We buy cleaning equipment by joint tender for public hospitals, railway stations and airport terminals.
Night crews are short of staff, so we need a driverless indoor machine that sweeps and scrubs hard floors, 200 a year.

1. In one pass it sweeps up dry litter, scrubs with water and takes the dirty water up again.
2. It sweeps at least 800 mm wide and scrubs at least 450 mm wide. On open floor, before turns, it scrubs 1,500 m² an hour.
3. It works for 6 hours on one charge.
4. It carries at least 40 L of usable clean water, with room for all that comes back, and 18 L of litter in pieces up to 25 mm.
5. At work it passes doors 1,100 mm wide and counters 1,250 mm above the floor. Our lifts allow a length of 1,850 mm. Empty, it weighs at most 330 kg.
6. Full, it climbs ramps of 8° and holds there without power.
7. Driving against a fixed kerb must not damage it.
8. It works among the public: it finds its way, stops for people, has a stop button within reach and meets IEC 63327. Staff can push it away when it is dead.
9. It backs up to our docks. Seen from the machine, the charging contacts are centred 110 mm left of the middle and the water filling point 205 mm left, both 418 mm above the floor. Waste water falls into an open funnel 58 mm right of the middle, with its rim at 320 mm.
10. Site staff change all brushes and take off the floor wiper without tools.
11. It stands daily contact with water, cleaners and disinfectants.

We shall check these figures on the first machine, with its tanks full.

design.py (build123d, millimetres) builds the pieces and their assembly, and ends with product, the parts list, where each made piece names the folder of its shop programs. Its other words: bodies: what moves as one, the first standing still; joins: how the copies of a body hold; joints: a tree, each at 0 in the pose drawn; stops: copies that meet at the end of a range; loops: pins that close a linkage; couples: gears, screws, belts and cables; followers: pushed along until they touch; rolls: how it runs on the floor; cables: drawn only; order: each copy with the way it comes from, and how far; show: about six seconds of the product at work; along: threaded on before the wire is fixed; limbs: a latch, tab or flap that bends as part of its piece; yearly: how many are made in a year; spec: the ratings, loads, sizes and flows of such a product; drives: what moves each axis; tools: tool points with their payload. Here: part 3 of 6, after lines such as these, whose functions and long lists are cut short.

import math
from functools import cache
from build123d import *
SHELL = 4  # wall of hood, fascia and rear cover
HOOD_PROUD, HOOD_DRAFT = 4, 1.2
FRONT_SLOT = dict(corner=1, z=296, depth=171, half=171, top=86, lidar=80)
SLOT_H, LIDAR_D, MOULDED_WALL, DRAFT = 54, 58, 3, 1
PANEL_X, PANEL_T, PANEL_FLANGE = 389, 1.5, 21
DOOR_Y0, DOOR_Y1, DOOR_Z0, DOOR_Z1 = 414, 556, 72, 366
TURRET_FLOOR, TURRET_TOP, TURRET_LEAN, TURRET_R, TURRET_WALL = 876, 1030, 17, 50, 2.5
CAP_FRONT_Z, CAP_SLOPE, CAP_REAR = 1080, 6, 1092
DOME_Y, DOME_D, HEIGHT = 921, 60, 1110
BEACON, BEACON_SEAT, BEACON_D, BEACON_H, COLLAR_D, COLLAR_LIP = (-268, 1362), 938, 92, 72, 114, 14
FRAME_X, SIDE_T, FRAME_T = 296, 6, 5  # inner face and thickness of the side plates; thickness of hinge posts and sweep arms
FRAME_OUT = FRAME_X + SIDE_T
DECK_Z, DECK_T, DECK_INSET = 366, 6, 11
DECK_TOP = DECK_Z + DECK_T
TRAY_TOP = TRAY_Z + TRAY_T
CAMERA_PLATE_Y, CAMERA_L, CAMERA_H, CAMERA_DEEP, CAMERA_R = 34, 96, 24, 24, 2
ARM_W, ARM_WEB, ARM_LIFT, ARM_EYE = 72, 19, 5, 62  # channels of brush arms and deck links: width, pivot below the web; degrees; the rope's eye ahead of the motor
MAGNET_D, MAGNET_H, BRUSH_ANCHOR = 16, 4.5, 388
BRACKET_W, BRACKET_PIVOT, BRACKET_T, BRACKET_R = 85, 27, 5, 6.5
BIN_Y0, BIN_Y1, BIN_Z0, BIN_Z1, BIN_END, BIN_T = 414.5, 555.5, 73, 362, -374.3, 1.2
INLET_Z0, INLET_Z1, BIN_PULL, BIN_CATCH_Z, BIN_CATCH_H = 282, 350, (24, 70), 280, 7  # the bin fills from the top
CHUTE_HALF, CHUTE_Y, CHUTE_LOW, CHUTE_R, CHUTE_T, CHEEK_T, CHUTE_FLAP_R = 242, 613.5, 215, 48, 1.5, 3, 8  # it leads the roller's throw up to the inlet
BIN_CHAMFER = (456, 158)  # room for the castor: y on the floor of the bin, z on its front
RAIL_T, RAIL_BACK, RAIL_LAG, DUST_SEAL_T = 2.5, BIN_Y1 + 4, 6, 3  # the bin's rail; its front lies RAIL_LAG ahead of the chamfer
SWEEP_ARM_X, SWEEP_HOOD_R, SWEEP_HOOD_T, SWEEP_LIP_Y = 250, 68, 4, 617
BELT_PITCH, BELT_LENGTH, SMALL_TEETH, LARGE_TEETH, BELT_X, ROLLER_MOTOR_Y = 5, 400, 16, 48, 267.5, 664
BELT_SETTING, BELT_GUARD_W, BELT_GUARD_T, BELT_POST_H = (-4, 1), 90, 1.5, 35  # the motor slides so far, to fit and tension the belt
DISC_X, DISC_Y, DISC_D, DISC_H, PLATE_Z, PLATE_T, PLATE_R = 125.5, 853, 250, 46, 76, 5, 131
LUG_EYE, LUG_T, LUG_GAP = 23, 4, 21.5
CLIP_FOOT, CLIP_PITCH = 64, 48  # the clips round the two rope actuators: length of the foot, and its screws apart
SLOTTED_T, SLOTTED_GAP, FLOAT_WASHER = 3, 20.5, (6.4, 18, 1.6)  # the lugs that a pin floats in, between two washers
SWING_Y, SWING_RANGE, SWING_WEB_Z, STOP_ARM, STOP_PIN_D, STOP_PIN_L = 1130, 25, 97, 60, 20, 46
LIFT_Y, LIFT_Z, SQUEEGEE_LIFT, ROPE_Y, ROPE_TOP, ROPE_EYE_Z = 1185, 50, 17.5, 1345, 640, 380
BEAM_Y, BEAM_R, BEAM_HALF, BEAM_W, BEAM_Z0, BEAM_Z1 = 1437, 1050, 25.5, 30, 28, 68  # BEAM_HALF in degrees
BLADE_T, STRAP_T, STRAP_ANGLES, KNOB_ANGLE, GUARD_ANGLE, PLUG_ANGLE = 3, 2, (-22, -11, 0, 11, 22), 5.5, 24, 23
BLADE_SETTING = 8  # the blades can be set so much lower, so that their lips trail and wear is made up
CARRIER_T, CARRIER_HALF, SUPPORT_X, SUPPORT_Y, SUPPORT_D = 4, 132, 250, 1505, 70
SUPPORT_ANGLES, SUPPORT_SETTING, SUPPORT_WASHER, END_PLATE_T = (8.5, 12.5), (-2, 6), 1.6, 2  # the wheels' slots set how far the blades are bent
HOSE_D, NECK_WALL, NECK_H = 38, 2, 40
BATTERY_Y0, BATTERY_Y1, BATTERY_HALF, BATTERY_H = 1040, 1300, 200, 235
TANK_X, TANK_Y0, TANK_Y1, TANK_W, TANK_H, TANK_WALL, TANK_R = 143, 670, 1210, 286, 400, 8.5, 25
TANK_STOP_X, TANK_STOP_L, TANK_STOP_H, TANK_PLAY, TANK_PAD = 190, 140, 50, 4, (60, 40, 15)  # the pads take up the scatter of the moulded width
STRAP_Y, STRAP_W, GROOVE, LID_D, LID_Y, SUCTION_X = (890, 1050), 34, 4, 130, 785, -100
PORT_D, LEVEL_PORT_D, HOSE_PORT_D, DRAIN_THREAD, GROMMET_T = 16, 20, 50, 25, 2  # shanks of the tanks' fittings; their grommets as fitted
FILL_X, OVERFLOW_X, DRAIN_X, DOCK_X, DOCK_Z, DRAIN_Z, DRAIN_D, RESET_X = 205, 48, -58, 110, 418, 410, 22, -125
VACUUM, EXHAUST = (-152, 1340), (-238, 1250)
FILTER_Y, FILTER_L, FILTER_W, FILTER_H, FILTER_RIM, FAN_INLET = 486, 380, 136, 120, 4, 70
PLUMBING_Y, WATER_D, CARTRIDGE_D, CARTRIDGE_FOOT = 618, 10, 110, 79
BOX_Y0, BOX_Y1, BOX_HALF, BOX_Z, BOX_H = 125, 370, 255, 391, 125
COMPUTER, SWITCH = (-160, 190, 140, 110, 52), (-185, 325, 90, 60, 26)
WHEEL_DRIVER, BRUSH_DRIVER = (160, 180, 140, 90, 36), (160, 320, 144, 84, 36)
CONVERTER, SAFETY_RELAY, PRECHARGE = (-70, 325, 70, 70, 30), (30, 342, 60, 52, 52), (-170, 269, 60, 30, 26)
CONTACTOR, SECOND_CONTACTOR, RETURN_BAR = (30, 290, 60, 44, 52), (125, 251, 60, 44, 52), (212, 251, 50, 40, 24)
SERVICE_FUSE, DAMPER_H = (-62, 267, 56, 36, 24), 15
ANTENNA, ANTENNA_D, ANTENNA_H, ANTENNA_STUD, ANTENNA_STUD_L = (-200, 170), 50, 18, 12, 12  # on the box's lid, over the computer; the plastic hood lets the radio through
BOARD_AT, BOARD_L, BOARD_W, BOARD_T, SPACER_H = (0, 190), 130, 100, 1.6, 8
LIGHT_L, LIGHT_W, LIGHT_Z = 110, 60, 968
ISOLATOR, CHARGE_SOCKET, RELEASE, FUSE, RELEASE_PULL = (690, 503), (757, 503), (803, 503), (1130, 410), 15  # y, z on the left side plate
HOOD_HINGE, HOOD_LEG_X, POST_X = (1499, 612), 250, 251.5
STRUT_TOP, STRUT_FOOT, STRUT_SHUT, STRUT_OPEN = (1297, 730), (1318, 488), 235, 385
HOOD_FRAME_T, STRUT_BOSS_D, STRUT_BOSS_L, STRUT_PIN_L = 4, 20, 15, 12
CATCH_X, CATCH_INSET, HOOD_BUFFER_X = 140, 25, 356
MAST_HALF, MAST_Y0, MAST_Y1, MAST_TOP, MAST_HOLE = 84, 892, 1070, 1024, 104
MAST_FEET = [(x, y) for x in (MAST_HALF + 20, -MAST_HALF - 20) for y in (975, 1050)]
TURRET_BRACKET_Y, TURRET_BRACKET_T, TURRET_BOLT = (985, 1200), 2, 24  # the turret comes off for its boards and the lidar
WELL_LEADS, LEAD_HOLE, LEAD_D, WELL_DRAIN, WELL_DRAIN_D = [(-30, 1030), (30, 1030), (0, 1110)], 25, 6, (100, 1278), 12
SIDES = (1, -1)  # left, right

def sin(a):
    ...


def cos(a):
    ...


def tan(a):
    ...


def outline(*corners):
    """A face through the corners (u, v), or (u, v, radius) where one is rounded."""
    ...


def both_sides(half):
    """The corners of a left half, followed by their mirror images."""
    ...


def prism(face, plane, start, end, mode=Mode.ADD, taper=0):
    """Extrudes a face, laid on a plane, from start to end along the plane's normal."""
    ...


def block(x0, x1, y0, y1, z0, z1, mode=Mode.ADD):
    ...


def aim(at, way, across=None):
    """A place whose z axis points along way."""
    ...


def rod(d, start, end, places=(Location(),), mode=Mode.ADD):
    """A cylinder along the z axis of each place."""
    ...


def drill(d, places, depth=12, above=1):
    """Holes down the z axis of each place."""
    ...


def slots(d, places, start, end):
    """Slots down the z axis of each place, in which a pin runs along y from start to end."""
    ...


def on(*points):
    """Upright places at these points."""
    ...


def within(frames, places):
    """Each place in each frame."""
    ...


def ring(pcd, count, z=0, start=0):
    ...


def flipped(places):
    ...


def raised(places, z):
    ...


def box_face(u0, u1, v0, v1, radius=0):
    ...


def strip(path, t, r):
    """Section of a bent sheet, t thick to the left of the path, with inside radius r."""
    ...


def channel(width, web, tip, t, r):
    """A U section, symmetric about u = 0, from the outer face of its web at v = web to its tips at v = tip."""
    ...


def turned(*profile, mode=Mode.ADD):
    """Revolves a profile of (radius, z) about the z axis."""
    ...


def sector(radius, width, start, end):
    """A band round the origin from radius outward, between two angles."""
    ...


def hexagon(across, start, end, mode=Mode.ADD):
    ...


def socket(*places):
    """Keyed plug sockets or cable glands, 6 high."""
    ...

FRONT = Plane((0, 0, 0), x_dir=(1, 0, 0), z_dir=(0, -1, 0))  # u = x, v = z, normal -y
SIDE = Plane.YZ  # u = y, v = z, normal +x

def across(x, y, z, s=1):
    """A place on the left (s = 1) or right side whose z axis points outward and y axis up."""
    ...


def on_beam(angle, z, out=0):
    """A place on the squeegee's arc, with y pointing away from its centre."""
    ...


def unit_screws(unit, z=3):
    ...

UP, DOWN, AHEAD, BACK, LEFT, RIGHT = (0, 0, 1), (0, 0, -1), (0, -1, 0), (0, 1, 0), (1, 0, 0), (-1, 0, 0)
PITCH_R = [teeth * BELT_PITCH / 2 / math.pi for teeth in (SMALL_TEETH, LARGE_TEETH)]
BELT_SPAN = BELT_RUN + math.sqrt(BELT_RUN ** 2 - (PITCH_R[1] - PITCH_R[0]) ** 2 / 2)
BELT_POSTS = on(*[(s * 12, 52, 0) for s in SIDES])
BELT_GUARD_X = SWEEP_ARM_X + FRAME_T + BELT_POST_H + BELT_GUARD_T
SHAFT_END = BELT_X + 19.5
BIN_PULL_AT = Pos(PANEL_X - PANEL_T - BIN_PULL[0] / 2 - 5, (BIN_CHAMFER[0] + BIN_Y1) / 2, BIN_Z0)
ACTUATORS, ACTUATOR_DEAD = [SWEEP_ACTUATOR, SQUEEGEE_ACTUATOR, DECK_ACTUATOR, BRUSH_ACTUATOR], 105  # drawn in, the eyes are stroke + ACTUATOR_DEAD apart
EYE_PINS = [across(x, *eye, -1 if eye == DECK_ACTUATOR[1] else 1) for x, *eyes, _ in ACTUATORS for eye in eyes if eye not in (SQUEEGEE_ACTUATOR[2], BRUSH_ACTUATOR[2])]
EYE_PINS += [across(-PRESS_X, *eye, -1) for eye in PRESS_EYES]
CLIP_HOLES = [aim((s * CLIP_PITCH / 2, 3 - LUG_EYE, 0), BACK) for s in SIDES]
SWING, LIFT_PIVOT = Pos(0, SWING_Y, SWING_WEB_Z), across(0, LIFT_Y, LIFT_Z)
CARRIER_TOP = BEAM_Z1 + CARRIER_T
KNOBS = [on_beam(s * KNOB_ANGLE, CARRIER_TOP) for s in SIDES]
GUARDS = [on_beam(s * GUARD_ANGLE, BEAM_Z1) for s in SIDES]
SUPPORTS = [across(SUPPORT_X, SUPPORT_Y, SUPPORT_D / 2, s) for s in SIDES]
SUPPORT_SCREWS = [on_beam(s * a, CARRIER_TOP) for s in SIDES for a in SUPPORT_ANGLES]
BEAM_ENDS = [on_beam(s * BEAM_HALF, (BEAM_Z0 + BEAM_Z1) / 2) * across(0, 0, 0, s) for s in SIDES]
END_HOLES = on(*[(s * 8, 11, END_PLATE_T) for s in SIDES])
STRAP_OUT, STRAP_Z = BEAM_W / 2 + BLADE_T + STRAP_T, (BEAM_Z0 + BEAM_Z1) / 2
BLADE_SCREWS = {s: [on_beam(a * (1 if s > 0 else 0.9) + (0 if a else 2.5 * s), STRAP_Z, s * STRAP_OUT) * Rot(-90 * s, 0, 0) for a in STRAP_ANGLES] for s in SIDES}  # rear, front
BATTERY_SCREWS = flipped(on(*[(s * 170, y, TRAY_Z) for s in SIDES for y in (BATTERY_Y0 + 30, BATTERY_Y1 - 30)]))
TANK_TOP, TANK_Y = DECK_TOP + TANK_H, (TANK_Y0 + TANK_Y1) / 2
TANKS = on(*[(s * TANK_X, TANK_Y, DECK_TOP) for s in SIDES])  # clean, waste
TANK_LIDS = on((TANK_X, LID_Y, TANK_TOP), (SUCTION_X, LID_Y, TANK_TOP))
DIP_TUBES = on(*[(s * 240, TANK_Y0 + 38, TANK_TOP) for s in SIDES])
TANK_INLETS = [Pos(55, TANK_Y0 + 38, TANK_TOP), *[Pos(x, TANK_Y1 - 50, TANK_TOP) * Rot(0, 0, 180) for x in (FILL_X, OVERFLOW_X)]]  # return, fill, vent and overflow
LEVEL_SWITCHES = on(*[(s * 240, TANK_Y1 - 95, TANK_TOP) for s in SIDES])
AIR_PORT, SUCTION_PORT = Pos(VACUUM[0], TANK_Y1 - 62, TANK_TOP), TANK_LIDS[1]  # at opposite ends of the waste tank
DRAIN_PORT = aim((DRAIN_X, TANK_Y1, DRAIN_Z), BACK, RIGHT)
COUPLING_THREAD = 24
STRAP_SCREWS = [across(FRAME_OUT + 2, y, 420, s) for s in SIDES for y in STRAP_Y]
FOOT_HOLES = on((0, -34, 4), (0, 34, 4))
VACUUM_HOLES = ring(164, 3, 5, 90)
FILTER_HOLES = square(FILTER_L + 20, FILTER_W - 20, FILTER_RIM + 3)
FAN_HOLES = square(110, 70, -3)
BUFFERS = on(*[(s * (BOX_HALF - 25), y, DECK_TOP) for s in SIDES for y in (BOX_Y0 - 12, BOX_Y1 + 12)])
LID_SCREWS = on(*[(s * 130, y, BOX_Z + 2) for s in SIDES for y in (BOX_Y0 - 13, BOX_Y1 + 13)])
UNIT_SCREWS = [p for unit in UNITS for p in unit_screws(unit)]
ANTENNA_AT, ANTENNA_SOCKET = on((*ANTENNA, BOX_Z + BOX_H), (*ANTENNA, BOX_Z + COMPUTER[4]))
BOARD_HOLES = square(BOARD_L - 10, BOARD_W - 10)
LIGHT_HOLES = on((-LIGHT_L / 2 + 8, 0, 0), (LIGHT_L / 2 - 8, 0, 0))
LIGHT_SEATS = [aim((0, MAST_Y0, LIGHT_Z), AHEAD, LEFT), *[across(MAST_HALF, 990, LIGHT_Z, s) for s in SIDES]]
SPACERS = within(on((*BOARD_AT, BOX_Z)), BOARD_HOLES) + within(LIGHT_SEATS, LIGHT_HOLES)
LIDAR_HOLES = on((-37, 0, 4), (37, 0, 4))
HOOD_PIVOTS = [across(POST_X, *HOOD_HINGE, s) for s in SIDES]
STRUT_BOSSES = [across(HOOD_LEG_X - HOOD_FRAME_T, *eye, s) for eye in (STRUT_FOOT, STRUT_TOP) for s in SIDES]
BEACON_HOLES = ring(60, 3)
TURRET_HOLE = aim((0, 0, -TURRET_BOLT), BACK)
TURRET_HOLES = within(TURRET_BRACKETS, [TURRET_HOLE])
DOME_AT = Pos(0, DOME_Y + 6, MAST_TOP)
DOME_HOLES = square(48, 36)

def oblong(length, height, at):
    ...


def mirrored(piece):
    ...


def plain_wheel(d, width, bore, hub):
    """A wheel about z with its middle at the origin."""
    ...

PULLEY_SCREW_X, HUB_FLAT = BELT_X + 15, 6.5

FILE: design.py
def pulley(pitch_r, bore, hub):
    """HTD 5M for a belt 9 wide, drawn without its teeth, with an M4 set screw in the hub."""
    with BuildPart() as wheel:
        r, x = pitch_r - 0.57, BELT_X
        turned((bore / 2, x - 1.5), (r + 2.5, x - 1.5), (r + 2.5, x - 0.5), (r, x - 0.5), (r, x + 9.5), (r + 2.5, x + 9.5), (r + 2.5, x + 10.5), (hub / 2, x + 10.5), (hub / 2, SHAFT_END), (bore / 2, SHAFT_END))
        drill(4, [aim((0, hub / 2, PULLEY_SCREW_X), BACK)], depth=hub / 2)
    return wheel.part


def make_small_pulley():
    return pulley(PITCH_R[0], 10, 22)


def make_large_pulley():
    return pulley(PITCH_R[1], 15, 30)


def make_belt():
    with BuildPart() as belt:
        lean = math.degrees(math.asin((PITCH_R[1] - PITCH_R[0]) / BELT_SPAN))
        for grown, mode in ((1.2, Mode.ADD), (-0.57, Mode.SUBTRACT)):
            small, large = (r + grown for r in PITCH_R)
            with BuildSketch(Plane.XY.offset(BELT_X)):
                Circle(large)
                with Locations((0, BELT_SPAN)):
                    Circle(small)
                add(outline(*both_sides([(large * cos(lean), large * sin(lean)), (small * cos(lean), BELT_SPAN + small * sin(lean))])))
            extrude(amount=9, mode=mode)
    return belt.part


def make_belt_guard():
    with BuildPart() as guard:  # y runs along the belt
        t, half, end, foot = BELT_GUARD_T, BELT_GUARD_W / 2, BELT_SPAN + 38, SWEEP_ARM_X + FRAME_T + 1
        corner = 2 * t + 1
        narrow = 20  # its lower corners are cut off, clear of the floor
        prism(channel(BELT_GUARD_W, BELT_GUARD_X, foot, t, t), FRONT, corner - end, narrow)
        prism(strip([(end, foot), (end, BELT_GUARD_X), (0, BELT_GUARD_X)], t, t), SIDE, corner - half, half - corner)
        prism(strip([(0, BELT_GUARD_X), (-half, BELT_GUARD_X), (-half, foot)], t, t), SIDE, -narrow, narrow)
        prism(outline(*both_sides([(half - corner, -narrow), (narrow, corner - half)])), Plane.XY, BELT_GUARD_X - t, BELT_GUARD_X)
        drill(4.5, raised(BELT_POSTS, BELT_GUARD_X))
    return guard.part


def make_bin_trough():
    with BuildPart() as trough:  # floor, rear wall with the inlet, and top with the dust outlet
        prism(strip([(BIN_CHAMFER[0] - 1, BIN_Z0), (BIN_Y1, BIN_Z0), (BIN_Y1, BIN_Z1), (BIN_Y0, BIN_Z1)], BIN_T, BIN_T), SIDE, BIN_END, PANEL_X - PANEL_T)
        prism(box_face(2 - CHUTE_HALF, CHUTE_HALF - 2, INLET_Z0, INLET_Z1, 12), FRONT, -BIN_Y1 - 1, -BIN_Y1 + 5, Mode.SUBTRACT)
        prism(box_face(-160, 160, FILTER_Y - 40, FILTER_Y + 40, 12), Plane.XY, BIN_Z1 - 5, BIN_Z1 + 1, Mode.SUBTRACT)
        prism(pull_outline(0.2), Plane(BIN_PULL_AT), -1, 5, Mode.SUBTRACT)
    return trough.part


def make_bin_front():
    with BuildPart() as front:
        prism(strip([(BIN_Y0, BIN_Z1 - BIN_T), (BIN_Y0, BIN_CHAMFER[1]), (BIN_CHAMFER[0] - 0.5, BIN_Z0 + BIN_T)], BIN_T, BIN_T), SIDE, BIN_END, PANEL_X - PANEL_T)
    return front.part


def make_bin_end():
    with BuildPart() as end:
        prism(outline((BIN_Y0, BIN_Z1), (BIN_Y0, BIN_CHAMFER[1]), (BIN_CHAMFER[0], BIN_Z0), (BIN_Y1, BIN_Z0, 2 * BIN_T), (BIN_Y1, BIN_Z1)), SIDE, BIN_END - BIN_T, BIN_END)
    return end.part


def make_bin_door():
    with BuildPart() as door:
        prism(box_face(DOOR_Y0, DOOR_Y1, DOOR_Z0, DOOR_Z1, 2), SIDE, PANEL_X - PANEL_T, PANEL_X)
    return door.part


def pull_outline(grown):
    x, y = (size / 2 + grown for size in BIN_PULL)
    return box_face(-x, x, -y, y, 6 + grown)


def make_bin_pull():
    with BuildPart() as pull:  # a pocket in the bin's floor: the fingers reach it from under the door
        prism(pull_outline(0), Plane.XY, 0, 32)
        prism(pull_outline(4), Plane.XY, -1, 0)
        prism(pull_outline(-2), Plane.XY, -1, 30, Mode.SUBTRACT)
    return pull.part


def make_bin_catch():
    with BuildPart() as catch:
        turned((0, 0), (12.5, 0), (12.5, BIN_CATCH_H, 1), (0, BIN_CATCH_H))
    return catch.part


def make_dust_seal():
    with BuildPart() as seal:  # a gap seal: the bin slides 1 under it, and nothing wears
        prism(box_face(-182, 182, FILTER_Y - 62, FILTER_Y + 62, 20) - box_face(-165, 165, FILTER_Y - 45, FILTER_Y + 45, 15), Plane.XY, DECK_Z - DUST_SEAL_T, DECK_Z)
    return seal.part


# ---------------------------------------------------------------- lift actuators: the fixed eye is the origin, the pin lies along y
def actuator_body(stroke):
    with BuildPart() as body:
        shut = stroke + ACTUATOR_DEAD
        prism(oblong(82, 44, (-19, 0)), Plane.XY, 14, 44)  # gearbox
        prism(outline((-10, 15), (-10, -10, 9.9), (10, -10, 9.9), (10, 15)), FRONT, -10, 10)
        rod(33, 44, shut - 17)
        rod(38, 44, 102, on((-38, 0, 0)))  # motor
        rod(20.2, 44, shut, mode=Mode.SUBTRACT)
        rod(6.4, -11, 11, [aim((0, 0, 0), BACK)], Mode.SUBTRACT)
        socket(ACTUATOR_SOCKET)
    return body.part


def actuator_rod(stroke):
    with BuildPart() as ram:  # its eye is the origin
        turned((0, -stroke - 61), (10, -stroke - 61), (10, 8), (8, 10), (0, 10))
        rod(6.4, -11, 11, [aim((0, 0, 0), BACK)], Mode.SUBTRACT)
    return ram.part


ACTUATOR_SOCKET = aim((-38, 22, 29), BACK)


def make_tube_clip():
    with BuildPart() as clip:
        rod(37, -8, 8)
        block(-CLIP_FOOT / 2, CLIP_FOOT / 2, -LUG_EYE, -LUG_EYE + 3, -8, 8)
        block(-6, 6, -LUG_EYE, -15, -8, 8)
        rod(33, -8, 8, mode=Mode.SUBTRACT)
        drill(4.5, CLIP_HOLES, depth=4)
    return clip.part


# ---------------------------------------------------------------- squeegee
SWING_HUB_H = 37.6
SWING_HUB_PROFILE = [(7.5, 0), (14.5, 0), (15, 0.5), (15, SWING_HUB_H - 0.5), (14.5, SWING_HUB_H), (7.5, SWING_HUB_H), (7, SWING_HUB_H - 0.5), (7, 0.5)]
BEAM_CENTRE = Plane((0, BEAM_Y - BEAM_R, 0))
PORT_L, PORT_W, SUPPORT_TAP, END_TAP = 34, 22, 11, 8
GUARD_PROFILE = [(5.1, 0.2), (12, 0.2), (14, 3), (50, 3, 8), (50, 25, 11), (14, 27), (9, 27), (9, 15.8), (5.1, 15.8)]


def make_swing_bracket():
    with BuildPart() as bracket:  # its cheeks meet the stop pins
        prism(channel(BRACKET_W, SWING_WEB_Z, LIFT_Z - 14, BRACKET_T, BRACKET_R), FRONT, -LIFT_Y - 16, -SWING_Y + 28)
        prism(outline((1000, 68), (SWING_Y, 68), (LIFT_Y - 16, LIFT_Z - 14), (LIFT_Y - 16, 0), (1000, 0)), SIDE, -50, 50, Mode.SUBTRACT)
        drill(30.2, [SWING])
        for s, d in ((1, 10.2), (-1, 8)):
            drill(d, [across(BRACKET_W / 2, LIFT_Y, LIFT_Z, s)], depth=BRACKET_T + 1)
    return bracket.part


def make_swing_hub():
    with BuildPart() as hub:
        turned(*SWING_HUB_PROFILE)
    return hub.part


def suction_port():
    """The same in beam and carrier, so that their faces close all round it."""
    return oblong(PORT_L, PORT_W, (0, BEAM_Y))

def make_carrier():
    with BuildPart() as carrier:
        t, r, top = CARRIER_T, 5, CARRIER_TOP
        neck = ARM_W / 2 - t - r
        prism(outline(*both_sides([(neck, LIFT_Y - 14), (neck, LIFT_Y + 70), (CARRIER_HALF, 1400, 30), (CARRIER_HALF, BEAM_Y + 12, 8), (60, BEAM_Y + 12, 20), (30, BEAM_Y + 29, 20)])), Plane.XY, BEAM_Z1, top)
        prism(channel(ARM_W, top, LIFT_Z - 14, t, r), FRONT, -LIFT_Y - 60, -LIFT_Y + 14)
        drill(12, [across(ARM_W / 2, LIFT_Y, LIFT_Z)], depth=ARM_W + 1)
        slots(9, [Pos(knob.position) for knob in KNOBS], 0, 30)  # open to the rear: a squeegee that snags pulls out of them
        drill(6.6, on((0, ROPE_Y, top)))
        prism(suction_port(), Plane.XY, BEAM_Z1, top, Mode.SUBTRACT)
    return carrier.part


def make_wheel_bracket_left():
    with BuildPart() as bracket:  # it comes away with the beam
        t, r, top = CARRIER_T, 5, CARRIER_TOP
        wing = SUPPORT_X - t - r
        prism(outline((CARRIER_HALF + 10, 1412, 6), (wing, 1397, 6), (wing, SUPPORT_Y + 20), (wing - 30, SUPPORT_Y + 20, 15), (CARRIER_HALF + 10, 1440, 6)), Plane.XY, BEAM_Z1, top)
        prism(strip([(SUPPORT_X, SUPPORT_D / 2 - 14), (SUPPORT_X, top), (wing - 5, top)], t, r), FRONT, -SUPPORT_Y - 20, -SUPPORT_Y + 20)
        slots(8.2, SUPPORTS[:1], *SUPPORT_SETTING)
        drill(6.6, SUPPORT_SCREWS[:2])
    return bracket.part


def make_wheel_bracket_right():
    return mirrored(make_wheel_bracket_left())


def make_beam_end():
    with BuildPart() as end:
        prism(box_face(-BEAM_W / 2, BEAM_W / 2, BEAM_Z0 - STRAP_Z, BEAM_Z1 - STRAP_Z, 2), Plane.XY, 0, END_PLATE_T)
        drill(3.4, END_HOLES)
    return end.part


def make_hose_neck():
    with BuildPart() as neck:
        rod(HOSE_D, 0, NECK_H)
        rod(HOSE_D - 2 * NECK_WALL, 0, NECK_H, mode=Mode.SUBTRACT)
    return neck.part


def beam_band(out, width, z0, z1, short=0):
    prism(sector(BEAM_R + out, width, 90 - BEAM_HALF + short, 90 + BEAM_HALF - short), BEAM_CENTRE, z0, z1)


def make_squeegee_beam():
    with BuildPart() as beam:
        beam_band(-BEAM_W / 2, BEAM_W, BEAM_Z0, BEAM_Z1)
        prism(suction_port(), Plane.XY, BEAM_Z0, BEAM_Z1, Mode.SUBTRACT)
        drill(8, KNOBS + GUARDS, depth=50)
        drill(6, raised(SUPPORT_SCREWS, -CARRIER_T), depth=SUPPORT_TAP)
        drill(3, raised(within(BEAM_ENDS, END_HOLES), -END_PLATE_T), depth=END_TAP)
        drill(5, BLADE_SCREWS[1] + BLADE_SCREWS[-1], depth=BEAM_W + 6)
    return beam.part


def make_rear_blade():
    with BuildPart() as blade:
        beam_band(BEAM_W / 2, BLADE_T, 0, BEAM_Z1 - 1)
        slots(5.5, BLADE_SCREWS[1], 0, -BLADE_SETTING)
    return blade.part


def make_front_blade():
    with BuildPart() as blade:
        beam_band(-BEAM_W / 2 - BLADE_T, BLADE_T, 0, BEAM_Z1 - 1)
        slots(5.5, BLADE_SCREWS[-1], 0, BLADE_SETTING)
        with Locations(*[on_beam(a, 0, -BEAM_W / 2) for a in range(-20, 21, 5)]):  # notches let the water in
            Box(8, 12, 20, mode=Mode.SUBTRACT)
    return blade.part


def make_blade_plug():
    with BuildPart() as plug:  # it shuts an end of the chamber between the blades
        block(-5, 5, 0.1 - BEAM_W / 2, BEAM_W / 2 - 0.1, 0, BEAM_Z0)
    return plug.part


def blade_strap(s):
    with BuildPart() as strap:
        beam_band(s * (STRAP_OUT - STRAP_T / 2) - STRAP_T / 2, STRAP_T, STRAP_Z - 16, STRAP_Z + 16, 0.2)
        drill(5.5, BLADE_SCREWS[s])
    return strap.part


def make_rear_strap():
    return blade_strap(1)


def make_front_strap():
    return blade_strap(-1)


def make_guard_roller():
    with BuildPart() as roller:
        turned(*GUARD_PROFILE)
    return roller.part


def make_roller_cap():
    with BuildPart() as cap:  # drawn free
        rod(18.8, 23.5, 27)
    return cap.part


def make_support_wheel():
    return plain_wheel(SUPPORT_D, 22, 10.1, 24.6)


def star_knob(length):
    with BuildPart() as knob:
        turned((0, -length), (4, -length), (4, 0), (8, 0), (9, 13), (20, 15), (20, 25, 3), (0, 25))
        drill(14, ring(46, 7, 25), depth=13)
    return knob.part


def make_eye_bolt():
    with BuildPart() as bolt:
        turned((0, -13), (3, -13), (3, 0), (8.5, 0), (8.5, 5), (0, 5))
        with Locations(aim((0, 0, 16), BACK)):
            Torus(10, 3)
    return bolt.part


# ---------------------------------------------------------------- tanks, water and air
@cache
def tank_body(inset):
    """A tank, or the room inset inside it. Two grooves take the straps and stiffen the walls."""
    half, stations = (TANK_Y1 - TANK_Y0) / 2 - inset, []
    for y in (y - TANK_Y for y in STRAP_Y):
        lag = inset * tan(12)
        stations += [(y + s * (STRAP_W / 2 + lag + 9 * (not sunk)), sunk) for s, sunk in ((-1, 0), (-1, GROOVE), (1, GROOVE), (1, 0))]
    with BuildPart(mode=Mode.PRIVATE) as body:
        sections = []
        for y, sunk in [(-half, 0), *stations, (half, 0)]:
            k = inset + sunk
            sections.append(FRONT.offset(-y) * box_face(-TANK_W / 2 + k, TANK_W / 2 - k, k, TANK_H - k, TANK_R - k))
        loft(sections, ruled=True)
        ends = body.faces().filter_by(Axis.Y)
        fillet(ends.edges(), TANK_R - 5 - inset)
    return body.part


def tank_ports(k):
    """Diameters and places of the openings of the clean (0) or waste (1) tank."""
    fittings = [(LID_D, TANK_LIDS[k]), (PORT_D, DIP_TUBES[k]), (LEVEL_PORT_D, LEVEL_SWITCHES[k])]
    fittings += [(HOSE_PORT_D, AIR_PORT)] if k else [(PORT_D, p) for p in TANK_INLETS]
    ports = [(d + 2 * GROMMET_T, p) for d, p in fittings] + [(DRAIN_THREAD, DRAIN_PORT)] * k
    return [(d, TANKS[k].inverse() * p) for d, p in ports]


def tank(k):
    with BuildPart() as shell:
        add(tank_body(0))
        add(tank_body(TANK_WALL), mode=Mode.SUBTRACT)
        for d, place in tank_ports(k):
            drill(d, [place], depth=TANK_WALL + 3)
    return shell.part


def make_clean_tank():
    return tank(0)


def make_waste_tank():
    return tank(1)


def make_tank_strap():
    with BuildPart() as strap:
        prism(channel(2 * FRAME_OUT + 4, TANK_TOP - GROOVE + 2, 403, 2, 4), FRONT, -STRAP_W / 2, STRAP_W / 2)
        slots(6.6, within(on((0, -STRAP_Y[0], 0)), STRAP_SCREWS[::2]), -4, 4)
    return strap.part


def make_tank_pad():
    with BuildPart() as pad:  # drawn free: the tank squeezes it by a third
        Box(*TANK_PAD, align=(Align.CENTER, Align.CENTER, Align.MIN))
    return pad.part


def grommet(shank, wall=TANK_WALL):
    """Drawn free: it is squeezed by 0.3 on the fitting's shank and in the wall's hole, and its bead lies behind the wall."""
    with BuildPart() as ring_:
        inner, outer = shank / 2 - 0.3, shank / 2 + GROMMET_T + 0.3
        turned((inner, GROMMET_T), (outer + 3, GROMMET_T), (outer + 3, 0), (outer, 0), (outer, -wall), (outer + 0.5, -wall), (outer - 1, -wall - 3), (inner, -wall - 3))
    return ring_.part


def make_cable_grommet():
    with BuildPart() as seal:  # shut round its cable, with a neck that stands above any water in the well
        add(grommet(LEAD_HOLE - 2 * GROMMET_T, SHELL))
        turned((0, 0), (12, 0), (12, GROMMET_T), (6, 16), (0, 16))
        rod(LEAD_D, 0, 16, mode=Mode.SUBTRACT)
    return seal.part


def make_well_drain():
    with BuildPart() as drain:
        r = WELL_DRAIN_D / 2 - 0.05
        turned((3.5, 0), (6, 0.8), (10, 0.8), (10, 0), (r, 0), (r, -12), (WATER_D / 2, -12), (WATER_D / 2, -28), (3.5, -28))
    return drain.part


def make_tank_lid():
    with BuildPart() as lid:
        r = LID_D / 2
        turned((0, 18), (r + 12, 18, 4), (r + 12, GROMMET_T), (r, GROMMET_T), (r, -14), (r - 1, -16), (r - 4, -16), (r - 4, 14), (0, 14))
        block(-45, 45, -5, 5, 18, 28)
    return lid.part


def make_debris_basket():
    with BuildPart() as basket:  # it lifts out with the lid; its holes face forward, so its shut back is a baffle before the air port
        r = LID_D / 2 - 4
        turned((0, -170), (r, -170), (r, -4), (r - 2, -4), (r - 2, -168), (0, -168))
        for z in (-145, -110, -75, -40):
            for turn in range(-75, 76, 15):
                with Locations(Rot(0, 0, turn) * Pos(0, -r, z)):
                    Box(8, 8, 28, mode=Mode.SUBTRACT)
    return basket.part


def elbow(shank, d, height, reach, below):
    """A tank connector: up through its grommet, behind which its barb catches, and on along -y."""
    r, barb_z = shank / 2, -TANK_WALL - 3
    turned((0, barb_z - 4), (r - 0.5, barb_z - 4), (r + 0.8, barb_z), (r, barb_z), (r, GROMMET_T), (r + 4, GROMMET_T), (r + 4, GROMMET_T + 3), (0, GROMMET_T + 3))
    for grown, mode in ((0, Mode.ADD), (-d / 5, Mode.SUBTRACT)):
        rod(d + 2 + grown, -below, height + (d + grown) / 2 + 1, mode=mode)
        rod(d + grown, 0, reach, [aim((0, 0, height), AHEAD)], mode)


def make_dip_tube():
    with BuildPart() as tube:
        elbow(PORT_D, WATER_D, 16, 30, TANK_H - 20)
    return tube.part


def make_return_tube():
    with BuildPart() as tube:  # it ends well above the sludge
        elbow(PORT_D, WATER_D, 16, 30, TANK_H - 90)
    return tube.part


def make_tank_inlet():
    with BuildPart() as inlet:
        elbow(PORT_D, WATER_D, 16, 30, 18)
    return inlet.part


def make_suction_elbow():
    with BuildPart() as inlet:  # the waste tank's lid
        r = LID_D / 2
        turned((0, 6), (r + 12, 6, 2), (r + 12, GROMMET_T), (r, GROMMET_T), (r, -14), (r - 1, -16), (r - 4, -16), (r - 4, GROMMET_T), (0, GROMMET_T))
        for grown, mode in ((0, Mode.ADD), (-HOSE_D / 5, Mode.SUBTRACT)):
            rod(HOSE_D + 2 + grown, -20, 31 + (HOSE_D + grown) / 2, mode=mode)
            rod(HOSE_D + grown, 0, 55, [aim((0, 0, 30), AHEAD)], mode)
    return inlet.part


def make_float_valve():
    with BuildPart() as valve:  # the ball rises in its cage and shuts the air off when the tank is full
        elbow(HOSE_PORT_D, HOSE_D, 30, 55, 20)
        turned((16.2, -10), (24, -10), (24, -100), (0, -100), (0, -98), (22, -98), (22, -24), (16.2, -20))
        for turn in (-70, 0, 70):  # windows of demister mesh, on the side away from the inlet; the mesh is not drawn
            prism(oblong(56, 16, (0, 0)), Plane((0, 0, -58), x_dir=UP, z_dir=(sin(turn), -cos(turn), 0)), 0, 30, Mode.SUBTRACT)
    return valve.part


def make_float_ball():
    with BuildPart() as ball, Locations((0, 0, -78)):
        Sphere(20)
    return ball.part


def make_level_switch():
    with BuildPart() as switch:
        turned((0, -340), (9, -340), (9, -315), (4, -315), (4, -70), (9, -70), (9, -45), (4, -45), (4, -TANK_WALL - 4), (LEVEL_PORT_D / 2, -TANK_WALL - 4), (LEVEL_PORT_D / 2, GROMMET_T), (14, GROMMET_T), (14, 8), (0, 8))
        socket(Pos(0, 0, 8))
    return switch.part


def make_drain_valve():
    with BuildPart() as valve:
        turned((0, -17), (DRAIN_THREAD / 2, -17), (DRAIN_THREAD / 2, 0), (18, 0), (18, 60), (DRAIN_D / 2, 60), (DRAIN_D / 2, 80), (0, 80))
        block(-20, 20, 16, 66, 8, 58)  # motor head
        block(-18, 18, 66, 80, 40, 48)  # hand override: with the hood open it drains the tank without dock or power
        rod(DRAIN_D - 4, -17, 80, mode=Mode.SUBTRACT)
        socket(DRAIN_SOCKET)
    return valve.part


def down_bend(z, drop):
    """An elbow of the drain's bore, from the z axis down along -y."""
    for d, mode in ((DRAIN_D, Mode.ADD), (DRAIN_D - 4, Mode.SUBTRACT)):
        rod(d, 0, drop, [aim((0, 0, z), AHEAD)], mode)
        rod(d + 2, z - d / 2 - 1, z + d / 2 + 1, mode=mode)


def make_drain_nut():
    with BuildPart() as back_nut:
        z = -TANK_WALL - 30
        hexagon(30, -TANK_WALL - 12, -TANK_WALL)
        rod(DRAIN_D + 2, z, -TANK_WALL)
        down_bend(z, DRAIN_Z - DECK_TOP - TANK_WALL - 4)
        rod(DRAIN_D - 4, z, 0, mode=Mode.SUBTRACT)
        rod(DRAIN_THREAD, -TANK_WALL - 10, 0, mode=Mode.SUBTRACT)
    return back_nut.part


def make_drain_spout():
    with BuildPart() as spout:  # open, and lower than the tank's floor: it pours into the dock's funnel, a gully or a pushed-on hose
        turned((0, -30), (DRAIN_D / 2, -30), (DRAIN_D / 2, -12), (COUPLING_THREAD / 2, -12), (COUPLING_THREAD / 2, 0), (17, 0), (17, 6), (DRAIN_D / 2 + 1, 6), (DRAIN_D / 2 + 1, 32), (0, 32))
        down_bend(32, 55)
        rod(DRAIN_D - 4, -30, 32, mode=Mode.SUBTRACT)
    return spout.part


PUMP_IN, PUMP_OUT, PUMP_SOCKET = on((-38, 14, 64), (-60, -14, 64), (55, 0, 60))
VALVE_BARBS, VALVE_SOCKET = [Pos(0, -12, 56), *[aim((s * 6, 14, 0), DOWN) for s in SIDES]], Pos(0, 12, 56)
VACUUM_SOCKET, FAN_SOCKET, DRAIN_SOCKET = aim((0, -47.5, 45), AHEAD), aim((31.5, 0, 74), LEFT), aim((0, 66, 22), BACK)
STRAINER_H, CARTRIDGE_H = 90, 225


def bowl_barbs(height):
    return on((0, -12, height), (0, 12, height))


def foot(length):
    prism(box_face(-length / 2, length / 2, -41, 41, 6), Plane.XY, 0, 4)
    drill(5.5, FOOT_HOLES)


def barbs(*places):
    rod(WATER_D, -6, 16, places)
    rod(WATER_D - 3, 2, 16, places, Mode.SUBTRACT)


def make_pump():
    with BuildPart() as pump:
        foot(50)
        block(-20, 20, -15, 15, 4, 16)
        rod(50, -25, 70, [aim((0, 0, 36), LEFT)])
        block(-72, -25, -28, 28, 8, 64)
        barbs(PUMP_IN, PUMP_OUT)
        socket(PUMP_SOCKET)
    return pump.part


def make_strainer():
    with BuildPart() as bowl:
        foot(48)
        turned((0, 4), (21, 4), (21, STRAINER_H - 22), (24, STRAINER_H - 22), (24, STRAINER_H, 3), (0, STRAINER_H))
        barbs(*bowl_barbs(STRAINER_H))
    return bowl.part


def make_cartridge_filter():
    with BuildPart() as housing:  # it hangs by its head from its stand, and the bowl unscrews downward
        r, h, post = CARTRIDGE_D / 2, CARTRIDGE_H, CARTRIDGE_FOOT - 13
        with Locations((CARTRIDGE_FOOT, 0, 0)):
            Box(26, 82, 4, align=(Align.CENTER, Align.CENTER, Align.MIN))
        drill(5.5, within(on((CARTRIDGE_FOOT, 0, 0)), FOOT_HOLES))
        block(post, post + 4, -22, 22, 0, h)
        block(0, post, -22, 22, h - 4, h)
        turned((0, 60), (r - 14, 60, 15), (r - 8, h - 55), (r - 2, h - 55), (r - 2, h - 36), (r, h - 36), (r, h, 6), (0, h))
        barbs(*bowl_barbs(h))
    return housing.part


def make_water_valve():
    with BuildPart() as valve:
        foot(40)
        block(-18, 18, -24, 24, 4, 56)
        barbs(*VALVE_BARBS)
        socket(VALVE_SOCKET)
    return valve.part


def make_vacuum_motor():
    with BuildPart() as motor:
        turned((0, 0), (60, 0), (60, 5), (48, 5), (48, 90), (72, 92), (72, 160, 10), (HOSE_D / 2, 162), (HOSE_D / 2, 190), (16, 190), (16, 110), (0, 110))
        for hole in VACUUM_HOLES:
            rod(22, -5, 0, [hole])
            prism(box_face(50, 82, -11, 11), Plane.XY.rotated((0, 0, math.degrees(math.atan2(hole.position.Y, hole.position.X)))), 0, 5)
        drill(6.6, VACUUM_HOLES)
        out = Vector(*EXHAUST) - Vector(*VACUUM)
        rod(36, 50, out.length, [aim((0, 0, 125), out)])
        rod(46, -70, 148, [Pos(out)])  # muffler
        rod(30, -70, 140, [Pos(out)], Mode.SUBTRACT)
        rod(28, 0, out.length, [aim((0, 0, 125), out)], Mode.SUBTRACT)
        socket(VACUUM_SOCKET)
    return motor.part


def make_dust_filter():
    with BuildPart() as element:
        prism(box_face(-FILTER_L / 2 - 22, FILTER_L / 2 + 22, -FILTER_W / 2 - 14, FILTER_W / 2 + 14, 14) - box_face(-160, 160, -45, 45), Plane.XY, 0, FILTER_RIM)
        pleats = [(x, 3 + 82 * (k % 2)) for k, x in enumerate(range(-168, 169, 12))]
        prism(outline(*pleats, *[(x, z + 14) for x, z in pleats[::-1]]), FRONT, -50, 50)
        for s in SIDES:
            block(-168, 168, s * 48, s * 51, 2, 99)
        drill(5.5, FILTER_HOLES)
    return element.part


@cache
def filter_hump(inset):
    """The filter box with its flange, or the form that it is drawn over."""
    with BuildPart(mode=Mode.PRIVATE) as hump:
        prism(box_face(-FILTER_L / 2 + inset, FILTER_L / 2 - inset, -FILTER_W / 2 + inset, FILTER_W / 2 - inset, 20 - inset), Plane.XY, -3, FILTER_H - inset, taper=3)
        fillet(hump.faces().sort_by(Axis.Z)[-1].edges(), 10 - inset)
        block(-FILTER_L / 2 - 60, FILTER_L / 2 + 60, -FILTER_W / 2 - 60, FILTER_W / 2 + 60, -20, 3 - inset)
    return hump.part


def make_filter_box():
    with BuildPart() as box:
        add(filter_hump(0))
        add(filter_hump(3), mode=Mode.SUBTRACT)
        block(-FILTER_L / 2 - 22, FILTER_L / 2 + 22, -FILTER_W / 2 - 14, FILTER_W / 2 + 14, 0, FILTER_H, Mode.INTERSECT)
        drill(5.5, FILTER_HOLES)
        drill(FAN_INLET, on((0, 0, FILTER_H)))
        drill(4.5, within(on((0, 0, FILTER_H + 3)), FAN_HOLES))
    return box.part


def make_dust_fan():
    with BuildPart() as fan:
        prism(box_face(-63, 63, -43, 43, 8), Plane.XY, 0, 10)
        rod(140, 10, 56)
        block(-110, 0, 22, 70, 10, 56)
        rod(64, 56, 92)  # motor
        rod(68, 0, 20, mode=Mode.SUBTRACT)
        rod(132, 14, 52, mode=Mode.SUBTRACT)
        block(-110, 0, 26, 66, 14, 52, Mode.SUBTRACT)
        for z in (23, 33, 43):  # finger guard
            block(-110, -107, 26, 66, z - 1, z + 1)
        drill(4, flipped(FAN_HOLES), depth=14)
        socket(FAN_SOCKET)
    return fan.part


def make_dock_coupling():
    with BuildPart() as coupling:
        turned((3.5, -30), (WATER_D / 2, -30), (WATER_D / 2, -12), (COUPLING_THREAD / 2, -12), (COUPLING_THREAD / 2, 0), (17, 0), (17, 22), (14, 22), (3.5, 6))
    return coupling.part


# ---------------------------------------------------------------- electrics
def make_battery():
    with BuildPart() as battery:
        z = TRAY_TOP
        prism(box_face(-BATTERY_HALF, BATTERY_HALF, BATTERY_Y0, BATTERY_Y1, 8), Plane.XY, z, z + BATTERY_H)
        prism(box_face(-210, 210, 1000, 1400) - box_face(-BATTERY_HALF + 1, BATTERY_HALF - 1, BATTERY_Y0 + 1, BATTERY_Y1 - 1, 7), Plane.XY, z + BATTERY_H - 32, z + BATTERY_H - 30, Mode.SUBTRACT)
        drill(8, BATTERY_SCREWS, depth=24)
        socket(*BATTERY_SOCKETS)
    return battery.part


BATTERY_SOCKETS = [*[across(BATTERY_HALF, y, 275) for y in (1155, 1130)], *[across(BATTERY_HALF, 1105, z) for z in (275, 245)],
                   *[aim((x, BATTERY_Y1, 250), BACK) for x in (84, 68)], across(BATTERY_HALF, 1155, 275, -1)]  # plus, minus, two to the socket, two to the dock, CAN


def unit_socket(unit, k):
    """The k-th of a unit's sockets, in rows on its top."""
    (x, y, length, width, height), count = unit, SOCKETS[unit]
    rows = math.ceil(count * 16 / length)
    columns = math.ceil(count / rows)
    return Pos(x + 16 * (k % columns - (columns - 1) / 2), y + 18 * (k // columns - (rows - 1) / 2), BOX_Z + height)


def boxed_unit(unit, fins=False, more_sockets=()):
    with BuildPart() as box:
        x, y, length, width, height = unit
        prism(box_face(x - length / 2, x + length / 2, y - width / 2, y + width / 2, 3), Plane.XY, BOX_Z, BOX_Z + height)
        block(x - length / 2 - 13, x + length / 2 + 13, y - 9, y + 9, BOX_Z, BOX_Z + 3)
        drill(4.5, unit_screws(unit))
        for k in range(3 * fins):
            for s in SIDES:
                block(x - length / 2, x + length / 2, y + s * (width / 2 - 4 - 7 * k), y + s * (width / 2 - 8 - 7 * k), BOX_Z + height - 10, BOX_Z + height, Mode.SUBTRACT)
        socket(*[unit_socket(unit, k) for k in range(SOCKETS[unit])], *more_sockets)
    return box.part


SOCKETS = {COMPUTER: 8, SWITCH: 8, WHEEL_DRIVER: 7, BRUSH_DRIVER: 17, CONVERTER: 3, SAFETY_RELAY: 9, CONTACTOR: 6, SECOND_CONTACTOR: 6, SERVICE_FUSE: 6, RETURN_BAR: 4, PRECHARGE: 3}


def make_electronics_plate():
    with BuildPart() as plate:
        prism(box_face(-BOX_HALF - 4, BOX_HALF + 4, BOX_Y0 - 24, BOX_Y1 + 24, 10), Plane.XY, BOX_Z - 4, BOX_Z)
        drill(6.6, BUFFERS, above=30)
        drill(4, UNIT_SCREWS + LID_SCREWS)
        drill(3, SPACERS[:4])
    return plate.part


def make_electronics_lid():
    with BuildPart() as lid:
        top, half = BOX_Z + BOX_H, BOX_HALF - 4
        prism(strip([(BOX_Y1 + 22, BOX_Z + 2), (BOX_Y1, BOX_Z + 2), (BOX_Y1, top), (BOX_Y0, top), (BOX_Y0, BOX_Z + 2), (BOX_Y0 - 22, BOX_Z + 2)], 2, 2), SIDE, -half, half)
        for s in SIDES:
            for y0, y1 in ((BOX_Y0 - 23, BOX_Y0 - 2), (BOX_Y1 + 2, BOX_Y1 + 23)):
                block(s * (BOX_HALF - 45), s * BOX_HALF, y0, y1, BOX_Z, BOX_Z + 3, Mode.SUBTRACT)  # clear of the dampers' screws
        prism(channel(2 * BOX_HALF + 6, top, BOX_Z + 1, 2, 2), FRONT, -BOX_Y1 + 6, -BOX_Y0 - 6)
        prism(box_face(*BOX_EXIT, BOX_Z - 10, top - 16, 8), SIDE, -300, 300, Mode.SUBTRACT)  # the looms leave here
        prism(box_face(-30, 30, BOX_Z + 50, top - 20, 10), FRONT, -BOX_Y0 - 3, -BOX_Y0 + 1, Mode.SUBTRACT)
        drill(4.5, LID_SCREWS)
        drill(ANTENNA_STUD + 0.5, [ANTENNA_AT])
    return lid.part


BOX_EXIT = (205, 300)


def make_antenna():
    with BuildPart() as antenna:  # its lead leaves through the stud
        r, stud_r = ANTENNA_D / 2, ANTENNA_STUD / 2
        turned((0, -ANTENNA_STUD_L), (stud_r - 0.5, -ANTENNA_STUD_L), (stud_r, 0.5 - ANTENNA_STUD_L), (stud_r, 0), (r, 0), (r - 2, ANTENNA_H, 5), (0, ANTENNA_H))
    return antenna.part


def make_antenna_nut():
    with BuildPart() as back_nut:
        hexagon(17, 0, 4)
        rod(ANTENNA_STUD, 0, 4, mode=Mode.SUBTRACT)
    return back_nut.part


def make_damper():
    with BuildPart() as damper:
        turned((0, -8), (3, -8), (3, 0), (10, 0), (10, DAMPER_H), (3, DAMPER_H), (3, 6), (0, 6))
    return damper.part


def bare_board(length, width, holes):
    with BuildPart() as board:
        prism(box_face(-length / 2, length / 2, -width / 2, width / 2), Plane.XY, 0, BOARD_T)
        drill(3.2, holes, above=3)
    return board.part


def make_control_board():
    return bare_board(BOARD_L, BOARD_W, BOARD_HOLES)


def make_light_board():
    return bare_board(LIGHT_L, LIGHT_W, LIGHT_HOLES)


def standoff(d, flats, height):
    with BuildPart() as spacer:
        hexagon(flats, 0, height)
        rod(d, -2 * d, 0)
        rod(d, height - 2 * d, height, mode=Mode.SUBTRACT)
    return spacer.part


FUSE_SOCKETS = [aim((25, -16, 30), AHEAD), aim((-38, 0, 30), RIGHT)]
ISOLATOR_SOCKETS = [aim((20, -30, 30), AHEAD), aim((-20, -30, 30), AHEAD)]
CHARGER_SOCKETS = [aim((s * 12, -30, 51), AHEAD) for s in SIDES]
RELEASE_SOCKETS = [aim((s * 12, -30, 28), AHEAD) for s in SIDES]
DOCK_SOCKETS = [aim((-s * 7, 0, 0), DOWN) for s in SIDES]
FIELD_SOCKET = Pos(0, -16, 4)  # a flat lidar's switched outputs


def wall_unit(width, height, deep, screws):
    prism(box_face(-width / 2, width / 2, -height / 2, height / 2, 4), Plane.XY, 0, deep)
    prism(box_face(-10, 10, -screws - 7, screws + 7, 3), Plane.XY, 0, 4)
    drill(5.5, on((0, -screws, 4), (0, screws, 4)))


def make_isolator():
    with BuildPart() as switch:
        wall_unit(62, 60, 42, 37)
        rod(44, 42, 52)
        block(-6, 6, -24, 24, 52, 68)
        socket(*ISOLATOR_SOCKETS)
    return switch.part


def make_charge_socket():
    with BuildPart() as plug:
        wall_unit(40, 60, 58, 37)
        block(-9, 9, -20, 20, 30, 58, Mode.SUBTRACT)
        socket(*CHARGER_SOCKETS)
    return plug.part


def make_fuse():
    with BuildPart() as fuse:
        wall_unit(76, 32, 40, 22)
        socket(*FUSE_SOCKETS)
    return fuse.part


def make_brake_release():
    with BuildPart() as control:  # behind the hatch; pulled, it opens both brakes, so that the machine can be pushed
        wall_unit(40, 60, 40, 37)
        rod(8.1, 6, 40, mode=Mode.SUBTRACT)
        rod(14.2, 6, 12 + RELEASE_PULL, mode=Mode.SUBTRACT)
        socket(*RELEASE_SOCKETS)
    return control.part


def make_release_handle():
    with BuildPart() as handle:
        rod(14, 6, 12)
        rod(8, 12, 58)
        prism(oblong(44, 12, (0, 0)), Plane.XY.rotated((0, 0, 90)), 58, 68)
    return handle.part


def make_reset_button():
    with BuildPart() as button:
        turned((0, -14), (11, -14), (11, 0), (14.5, 0), (14.5, 9, 1.5), (11.5, 9), (11.5, 10), (0, 10))
    return button.part


def make_dock_contacts():
    with BuildPart() as contacts:
        prism(box_face(-58, 58, -28, 28, 5), Plane.XY, 0, 18)
        for s in SIDES:
            block(-45, 45, s * 5, s * 22, 18, 22)
            drill(5, [aim((s * 45, 0, 0), DOWN)], depth=14)
        socket(*DOCK_SOCKETS)
    return contacts.part


def make_flat_lidar():
    with BuildPart() as lidar:  # it hangs through the deck into a corner slot
        low = FRONT_SLOT["z"] - 14 - DECK_TOP
        turned((0, low), (LIDAR_D / 2, low, 5), (LIDAR_D / 2, low + 32), (LIDAR_D / 2 - 2, low + 32), (LIDAR_D / 2 - 2, low + 35), (LIDAR_D / 2, low + 35), (LIDAR_D / 2, 4), (0, 4))
        prism(oblong(88, 22, (0, 0)), Plane.XY, 0, 4)
        drill(4.5, LIDAR_HOLES)
        socket(Pos(0, 0, 4), FIELD_SOCKET)
    return lidar.part


def make_depth_camera():
    with BuildPart() as camera:  # its face is z = 0
        prism(box_face(-CAMERA_L / 2, CAMERA_L / 2, -CAMERA_H / 2, CAMERA_H / 2, CAMERA_R), Plane.XY, -CAMERA_DEEP, 0)
        prism(oblong(CAMERA_L - 3, CAMERA_H - 3, (0, 0)), Plane.XY, -1.5, 0, Mode.SUBTRACT)  # its window, with round ends
        for x, d in ((-34, 12), (-10, 8), (14, 8), (34, 12)):
            drill(d, on((x, 0, 0)), depth=2.5)
        drill(4, flipped(on((-30, 0, -CAMERA_DEEP), (30, 0, -CAMERA_DEEP))), depth=8)
        socket(aim((0, 0, -CAMERA_DEEP), DOWN))
    return camera.part


def make_nose_camera():
    with BuildPart() as camera:
        prism(box_face(-19, 19, -16, 16, 3), Plane.XY, 0, 18)
        rod(15, 18, 28)
        drill(4, flipped(on((-14, 0, 0), (14, 0, 0))), depth=8)
        socket(aim((0, 0, 0), DOWN))
    return camera.part


# ---------------------------------------------------------------- what the hood carries
def make_hood_frame():
    with BuildPart() as frame:
        top, (y, z), t, r = TURRET_FLOOR - SHELL, HOOD_HINGE, HOOD_FRAME_T, 5
        prism(channel(2 * HOOD_LEG_X, top, top - 30, t, r), FRONT, -1300, -955)
        leg = outline((955, top - 15), (955, top - 30), (1215, 800, 60), (STRUT_TOP[0] - 22, STRUT_TOP[1] - 22, 20), (1405, 668, 40), (1448, z - 14, 20), (y + 13, z - 14, 12),
                      (y + 13, z + 13, 12), (1460, z + 13, 8), (1448, 700, 40), (1320, top - 15, 20))
        for s in SIDES:
            prism(leg, SIDE, *sorted((s * HOOD_LEG_X, s * (HOOD_LEG_X - t))))
        prism(box_face(-170, 170, 1135, 1255, 30), Plane.XY, top - 5, top, Mode.SUBTRACT)
        drill(CLINCH_HOLE, on(*[(*p, top) for p in MAST_FEET]))
        drill(LEAD_HOLE + 7, on(*[(*p, top) for p in WELL_LEADS]))  # clear of the grommets, which sit in the hood alone
        drill(WELL_DRAIN_D + 4, on((*WELL_DRAIN, top)))
        drill(5.5, TURRET_HOLES)
        drill(12, HOOD_PIVOTS, depth=8)
        drill(STRUT_BOSS_D + 0.2, raised(STRUT_BOSSES[2:], t), depth=8)
    return frame.part


def make_hood_keeper():
    with BuildPart() as keeper:  # z out to the hood's wall, y up; its foot lands on a buffer or on the magnet
        prism(strip([(40, -40 * tan(HOOD_DRAFT)), (0, 0), (0, -CATCH_INSET - 12)], 2, 3), SIDE, -15, 15)
    return keeper.part


def make_turret_bracket():
    with BuildPart() as bracket:  # z out to the light band, y up
        prism(strip([(26, -26 * tan(TURRET_LEAN)), (0, 0), (0, -TURRET_BOLT - 12)], TURRET_BRACKET_T, 3), SIDE, -15, 15)
        drill(CLINCH_HOLE, [TURRET_HOLE], above=3)
    return bracket.part


def make_pot_magnet():
    with BuildPart() as magnet:
        turned((0, -8), (3, -8), (3, 0), (MAGNET_D / 2, 0), (MAGNET_D / 2, MAGNET_H - 0.5), (MAGNET_D / 2 - 0.5, MAGNET_H), (0, MAGNET_H))
    return magnet.part


def make_lidar_mast():
    with BuildPart() as mast:
        foot_top, t, r = TURRET_FLOOR + 3, 3, 4
        prism(strip([(MAST_HALF + 34, foot_top), (MAST_HALF, foot_top), (MAST_HALF, MAST_TOP), (-MAST_HALF, MAST_TOP), (-MAST_HALF, foot_top), (-MAST_HALF - 34, foot_top)], t, r), FRONT, -MAST_Y1, -MAST_Y0 - 10)
        prism(strip([(MAST_Y0 + 20, MAST_TOP), (MAST_Y0, MAST_TOP), (MAST_Y0, LIGHT_Z - 22)], t, r), SIDE, -MAST_HALF + t + r + 1, MAST_HALF - t - r - 1)
        drill(5.5, on(*[(*p, foot_top) for p in MAST_FEET]))
        drill(3.4, within([DOME_AT], DOME_HOLES))
        drill(18, [DOME_AT])
        drill(3, SPACERS[4:], depth=4)
        drill(24, LIGHT_SEATS, depth=4)
    return mast.part

def make_dome_lidar():
    with BuildPart() as lidar:
        neck, top = CAP_FRONT_Z - MAST_TOP, HEIGHT - MAST_TOP
        prism(box_face(-32.5, 32.5, -32.5, 32.5, 8), Plane.XY, 0, 40)
        rod(DOME_D, 40, neck + 2, on((0, -6, 0)))
        rod(44, 40, top - 22, on((0, -6, 0)))
        with Locations((0, -6, top - 22)):
            Sphere(22)
        drill(3, flipped(DOME_HOLES), depth=8)
        socket(aim((0, 0, 0), DOWN))
    return lidar.part


def make_screen():
    with BuildPart() as screen:
        prism(box_face(-105, 105, -70, 70, 8), Plane.XY, 0.1, 9)
        prism(box_face(-96, 96, -61, 61), Plane.XY, 8.4, 9, Mode.SUBTRACT)
        socket(aim((0, 0, 0.1), DOWN))
    return screen.part


def make_beacon():
    with BuildPart() as beacon:
        turned((0, 0), (12, 0), (12, 2), (24, 2), (24, 0), (BEACON_D / 2 + 1, 0), (BEACON_D / 2, BEACON_H, 10), (0, BEACON_H + 3))
        drill(4, flipped(BEACON_HOLES), depth=11)
    return beacon.part


def make_stop_button():
    with BuildPart() as button:
        turned((0, -20), (11, -20), (11, 0), (27, 0), (26, 7, 2), (20, 8), (20, 19, 3), (14, 20), (13, 18.5), (0, 18.5))
    return button.part


def contact_block(panel, length):
    with BuildPart() as contacts:
        block(-15, 15, -20, 20, -length, -12)
        rod(29, -12, -panel)
        rod(22, -21, 0, mode=Mode.SUBTRACT)
    return contacts.part


def strut_eye(pin, width):
    rod(16, -width / 2, width / 2, [aim((0, 0, 0), BACK)])
    rod(pin + 0.1, -width, width, [aim((0, 0, 0), BACK)], Mode.SUBTRACT)


def strut_tube(shut, eye=(8, 10)):
    with BuildPart() as tube:  # from its eye toward +z
        rod(9, 5, 20)
        rod(18, 20, shut - 23)
        strut_eye(*eye)
        rod(15.1, 28, shut - 38, mode=Mode.SUBTRACT)
        rod(8.1, 28, shut, mode=Mode.SUBTRACT)
    return tube.part


def strut_rod(stroke, eye=(8, 10)):
    with BuildPart() as ram:  # from its eye toward -z
        piston = stroke + 38
        rod(8, -piston, -5)
        rod(15, -piston - 8, -piston)
        strut_eye(*eye)
    return ram.part


# ---------------------------------------------------------------- standard parts
PITCH = {3: 0.5, 4: 0.7, 5: 0.8, 6: 1, 8: 1.25, 10: 1.5}
SCREW_HEAD = {3: (5.5, 2.5), 4: (7, 3), 5: (8.5, 4), 6: (10, 5), 8: (13, 6)}  # ISO 4762: head, key
SHOULDER = {6: (10, 4.5, 5, 9.5, 3), 8: (13, 5.5, 6, 11, 4), 10: (16, 7, 8, 13, 5), 12: (18, 9, 10, 16, 6)}  # ISO 7379: head, its height, thread, its length, key
CLINCH_HOLE, CLINCH_D = 6.4, 8.7
NUT = {5: (8, 4.7, 6.2), 6: (10, 5.2, 7), 8: (13, 6.8, 6.8)}  # across flats, height of the hexagon and in all


@cache
def screw(d, length):
    with BuildPart() as part:
        head, key = SCREW_HEAD[d]
        c = 0.75 * PITCH[d]
        turned((0, -length), (d / 2 - c, -length), (d / 2, c - length), (d / 2, 0), (head / 2, 0), (head / 2, 0.9 * d), (head / 2 - 0.1 * d, d), (0, d))
        hexagon(key, 0.45 * d, d, Mode.SUBTRACT)
    return part.part


@cache
def set_screw(d, length):
    with BuildPart() as part:
        turned((0, -length), (0.39 * d, -length), (d / 2, 0.12 * d - length), (d / 2, 0), (0, 0))
        hexagon(d / 2, -0.6 * d, 0, Mode.SUBTRACT)
    return part.part


def make_thumb_screw():
    with BuildPart() as part:
        turned((0, -6), (1.5, -6), (2, -5.5), (2, 0), (5, 0), (5, 7, 0.8), (0, 7))
    return part.part


@cache
def shoulder_screw(d, length):
    with BuildPart() as part:  # its shoulder seats on z = 0
        head, height, thread, run, key = SHOULDER[d]
        turned((0, -run), (thread / 2 - 0.7, -run), (thread / 2, 0.7 - run), (thread / 2, 0), (d / 2 - 0.015, 0), (d / 2 - 0.015, length), (head / 2, length), (head / 2, length + height), (0, length + height))
        hexagon(key, length + 0.35 * height, length + height, Mode.SUBTRACT)
    return part.part


@cache
def nut(d, thin=False):
    with BuildPart() as part:
        flats, body, height = (NUT[d][0], d / 2, d / 2) if thin else NUT[d]
        hexagon(flats, 0, body)
        rod(flats - 0.5, 0, height)
        rod(d, 0, height, mode=Mode.SUBTRACT)
    return part.part


@cache
def clinch_nut():
    with BuildPart() as part:  # M5
        turned((2.5, -0.9), (CLINCH_HOLE / 2, -0.9), (CLINCH_HOLE / 2, 0), (CLINCH_D / 2, 0), (CLINCH_D / 2, 2), (2.5, 2))
    return part.part


@cache
def sleeve(bore, d, length):
    """A washer, spacer, seal or pin, standing on z = 0."""
    with BuildPart() as part:
        rod(d, 0, length)
        if bore:
            rod(bore, 0, length, mode=Mode.SUBTRACT)
    return part.part


@cache
def bearing_ring(bore, d, width):
    with BuildPart() as part:
        add(sleeve(bore, d, width))
        fillet(part.edges().filter_by(GeomType.CIRCLE), 0.6)
    return part.part


@cache
def bush(bore, length):
    with BuildPart() as part:  # its flange lies on z = 0
        r = bore / 2
        turned((r + 0.02, 1), (r + 4, 1), (r + 4, 0), (r + 1, 0), (r + 1, 1 - length), (r + 0.02, 1 - length))
    return part.part


# ---------------------------------------------------------------- where the copies stand
def either_way(places, z):
    """Two places on each z axis, at z and -z, facing away from each other."""
    return within(places, [Pos(0, 0, z), Rot(180, 0, 0) * Pos(0, 0, z)])


def plates(x, t=FRAME_T):
    return on((x, 0, 0), (-x - t, 0, 0))


HERE = [Location()]
FRAME_LUGS = [EYE_PINS[k] * Rot(0, 0, turn) for k, turn in ((0, 180), (2, -90), (3, 180), (5, 180), (6, 180))]
SLOTTED_PAIR = [s * (SLOTTED_GAP + SLOTTED_T) / 2 for s in SIDES]
DISCS = [Pos(s * DISC_X, DISC_Y, 0) * Rot(0, 0, 90 - 90 * s) for s in SIDES]
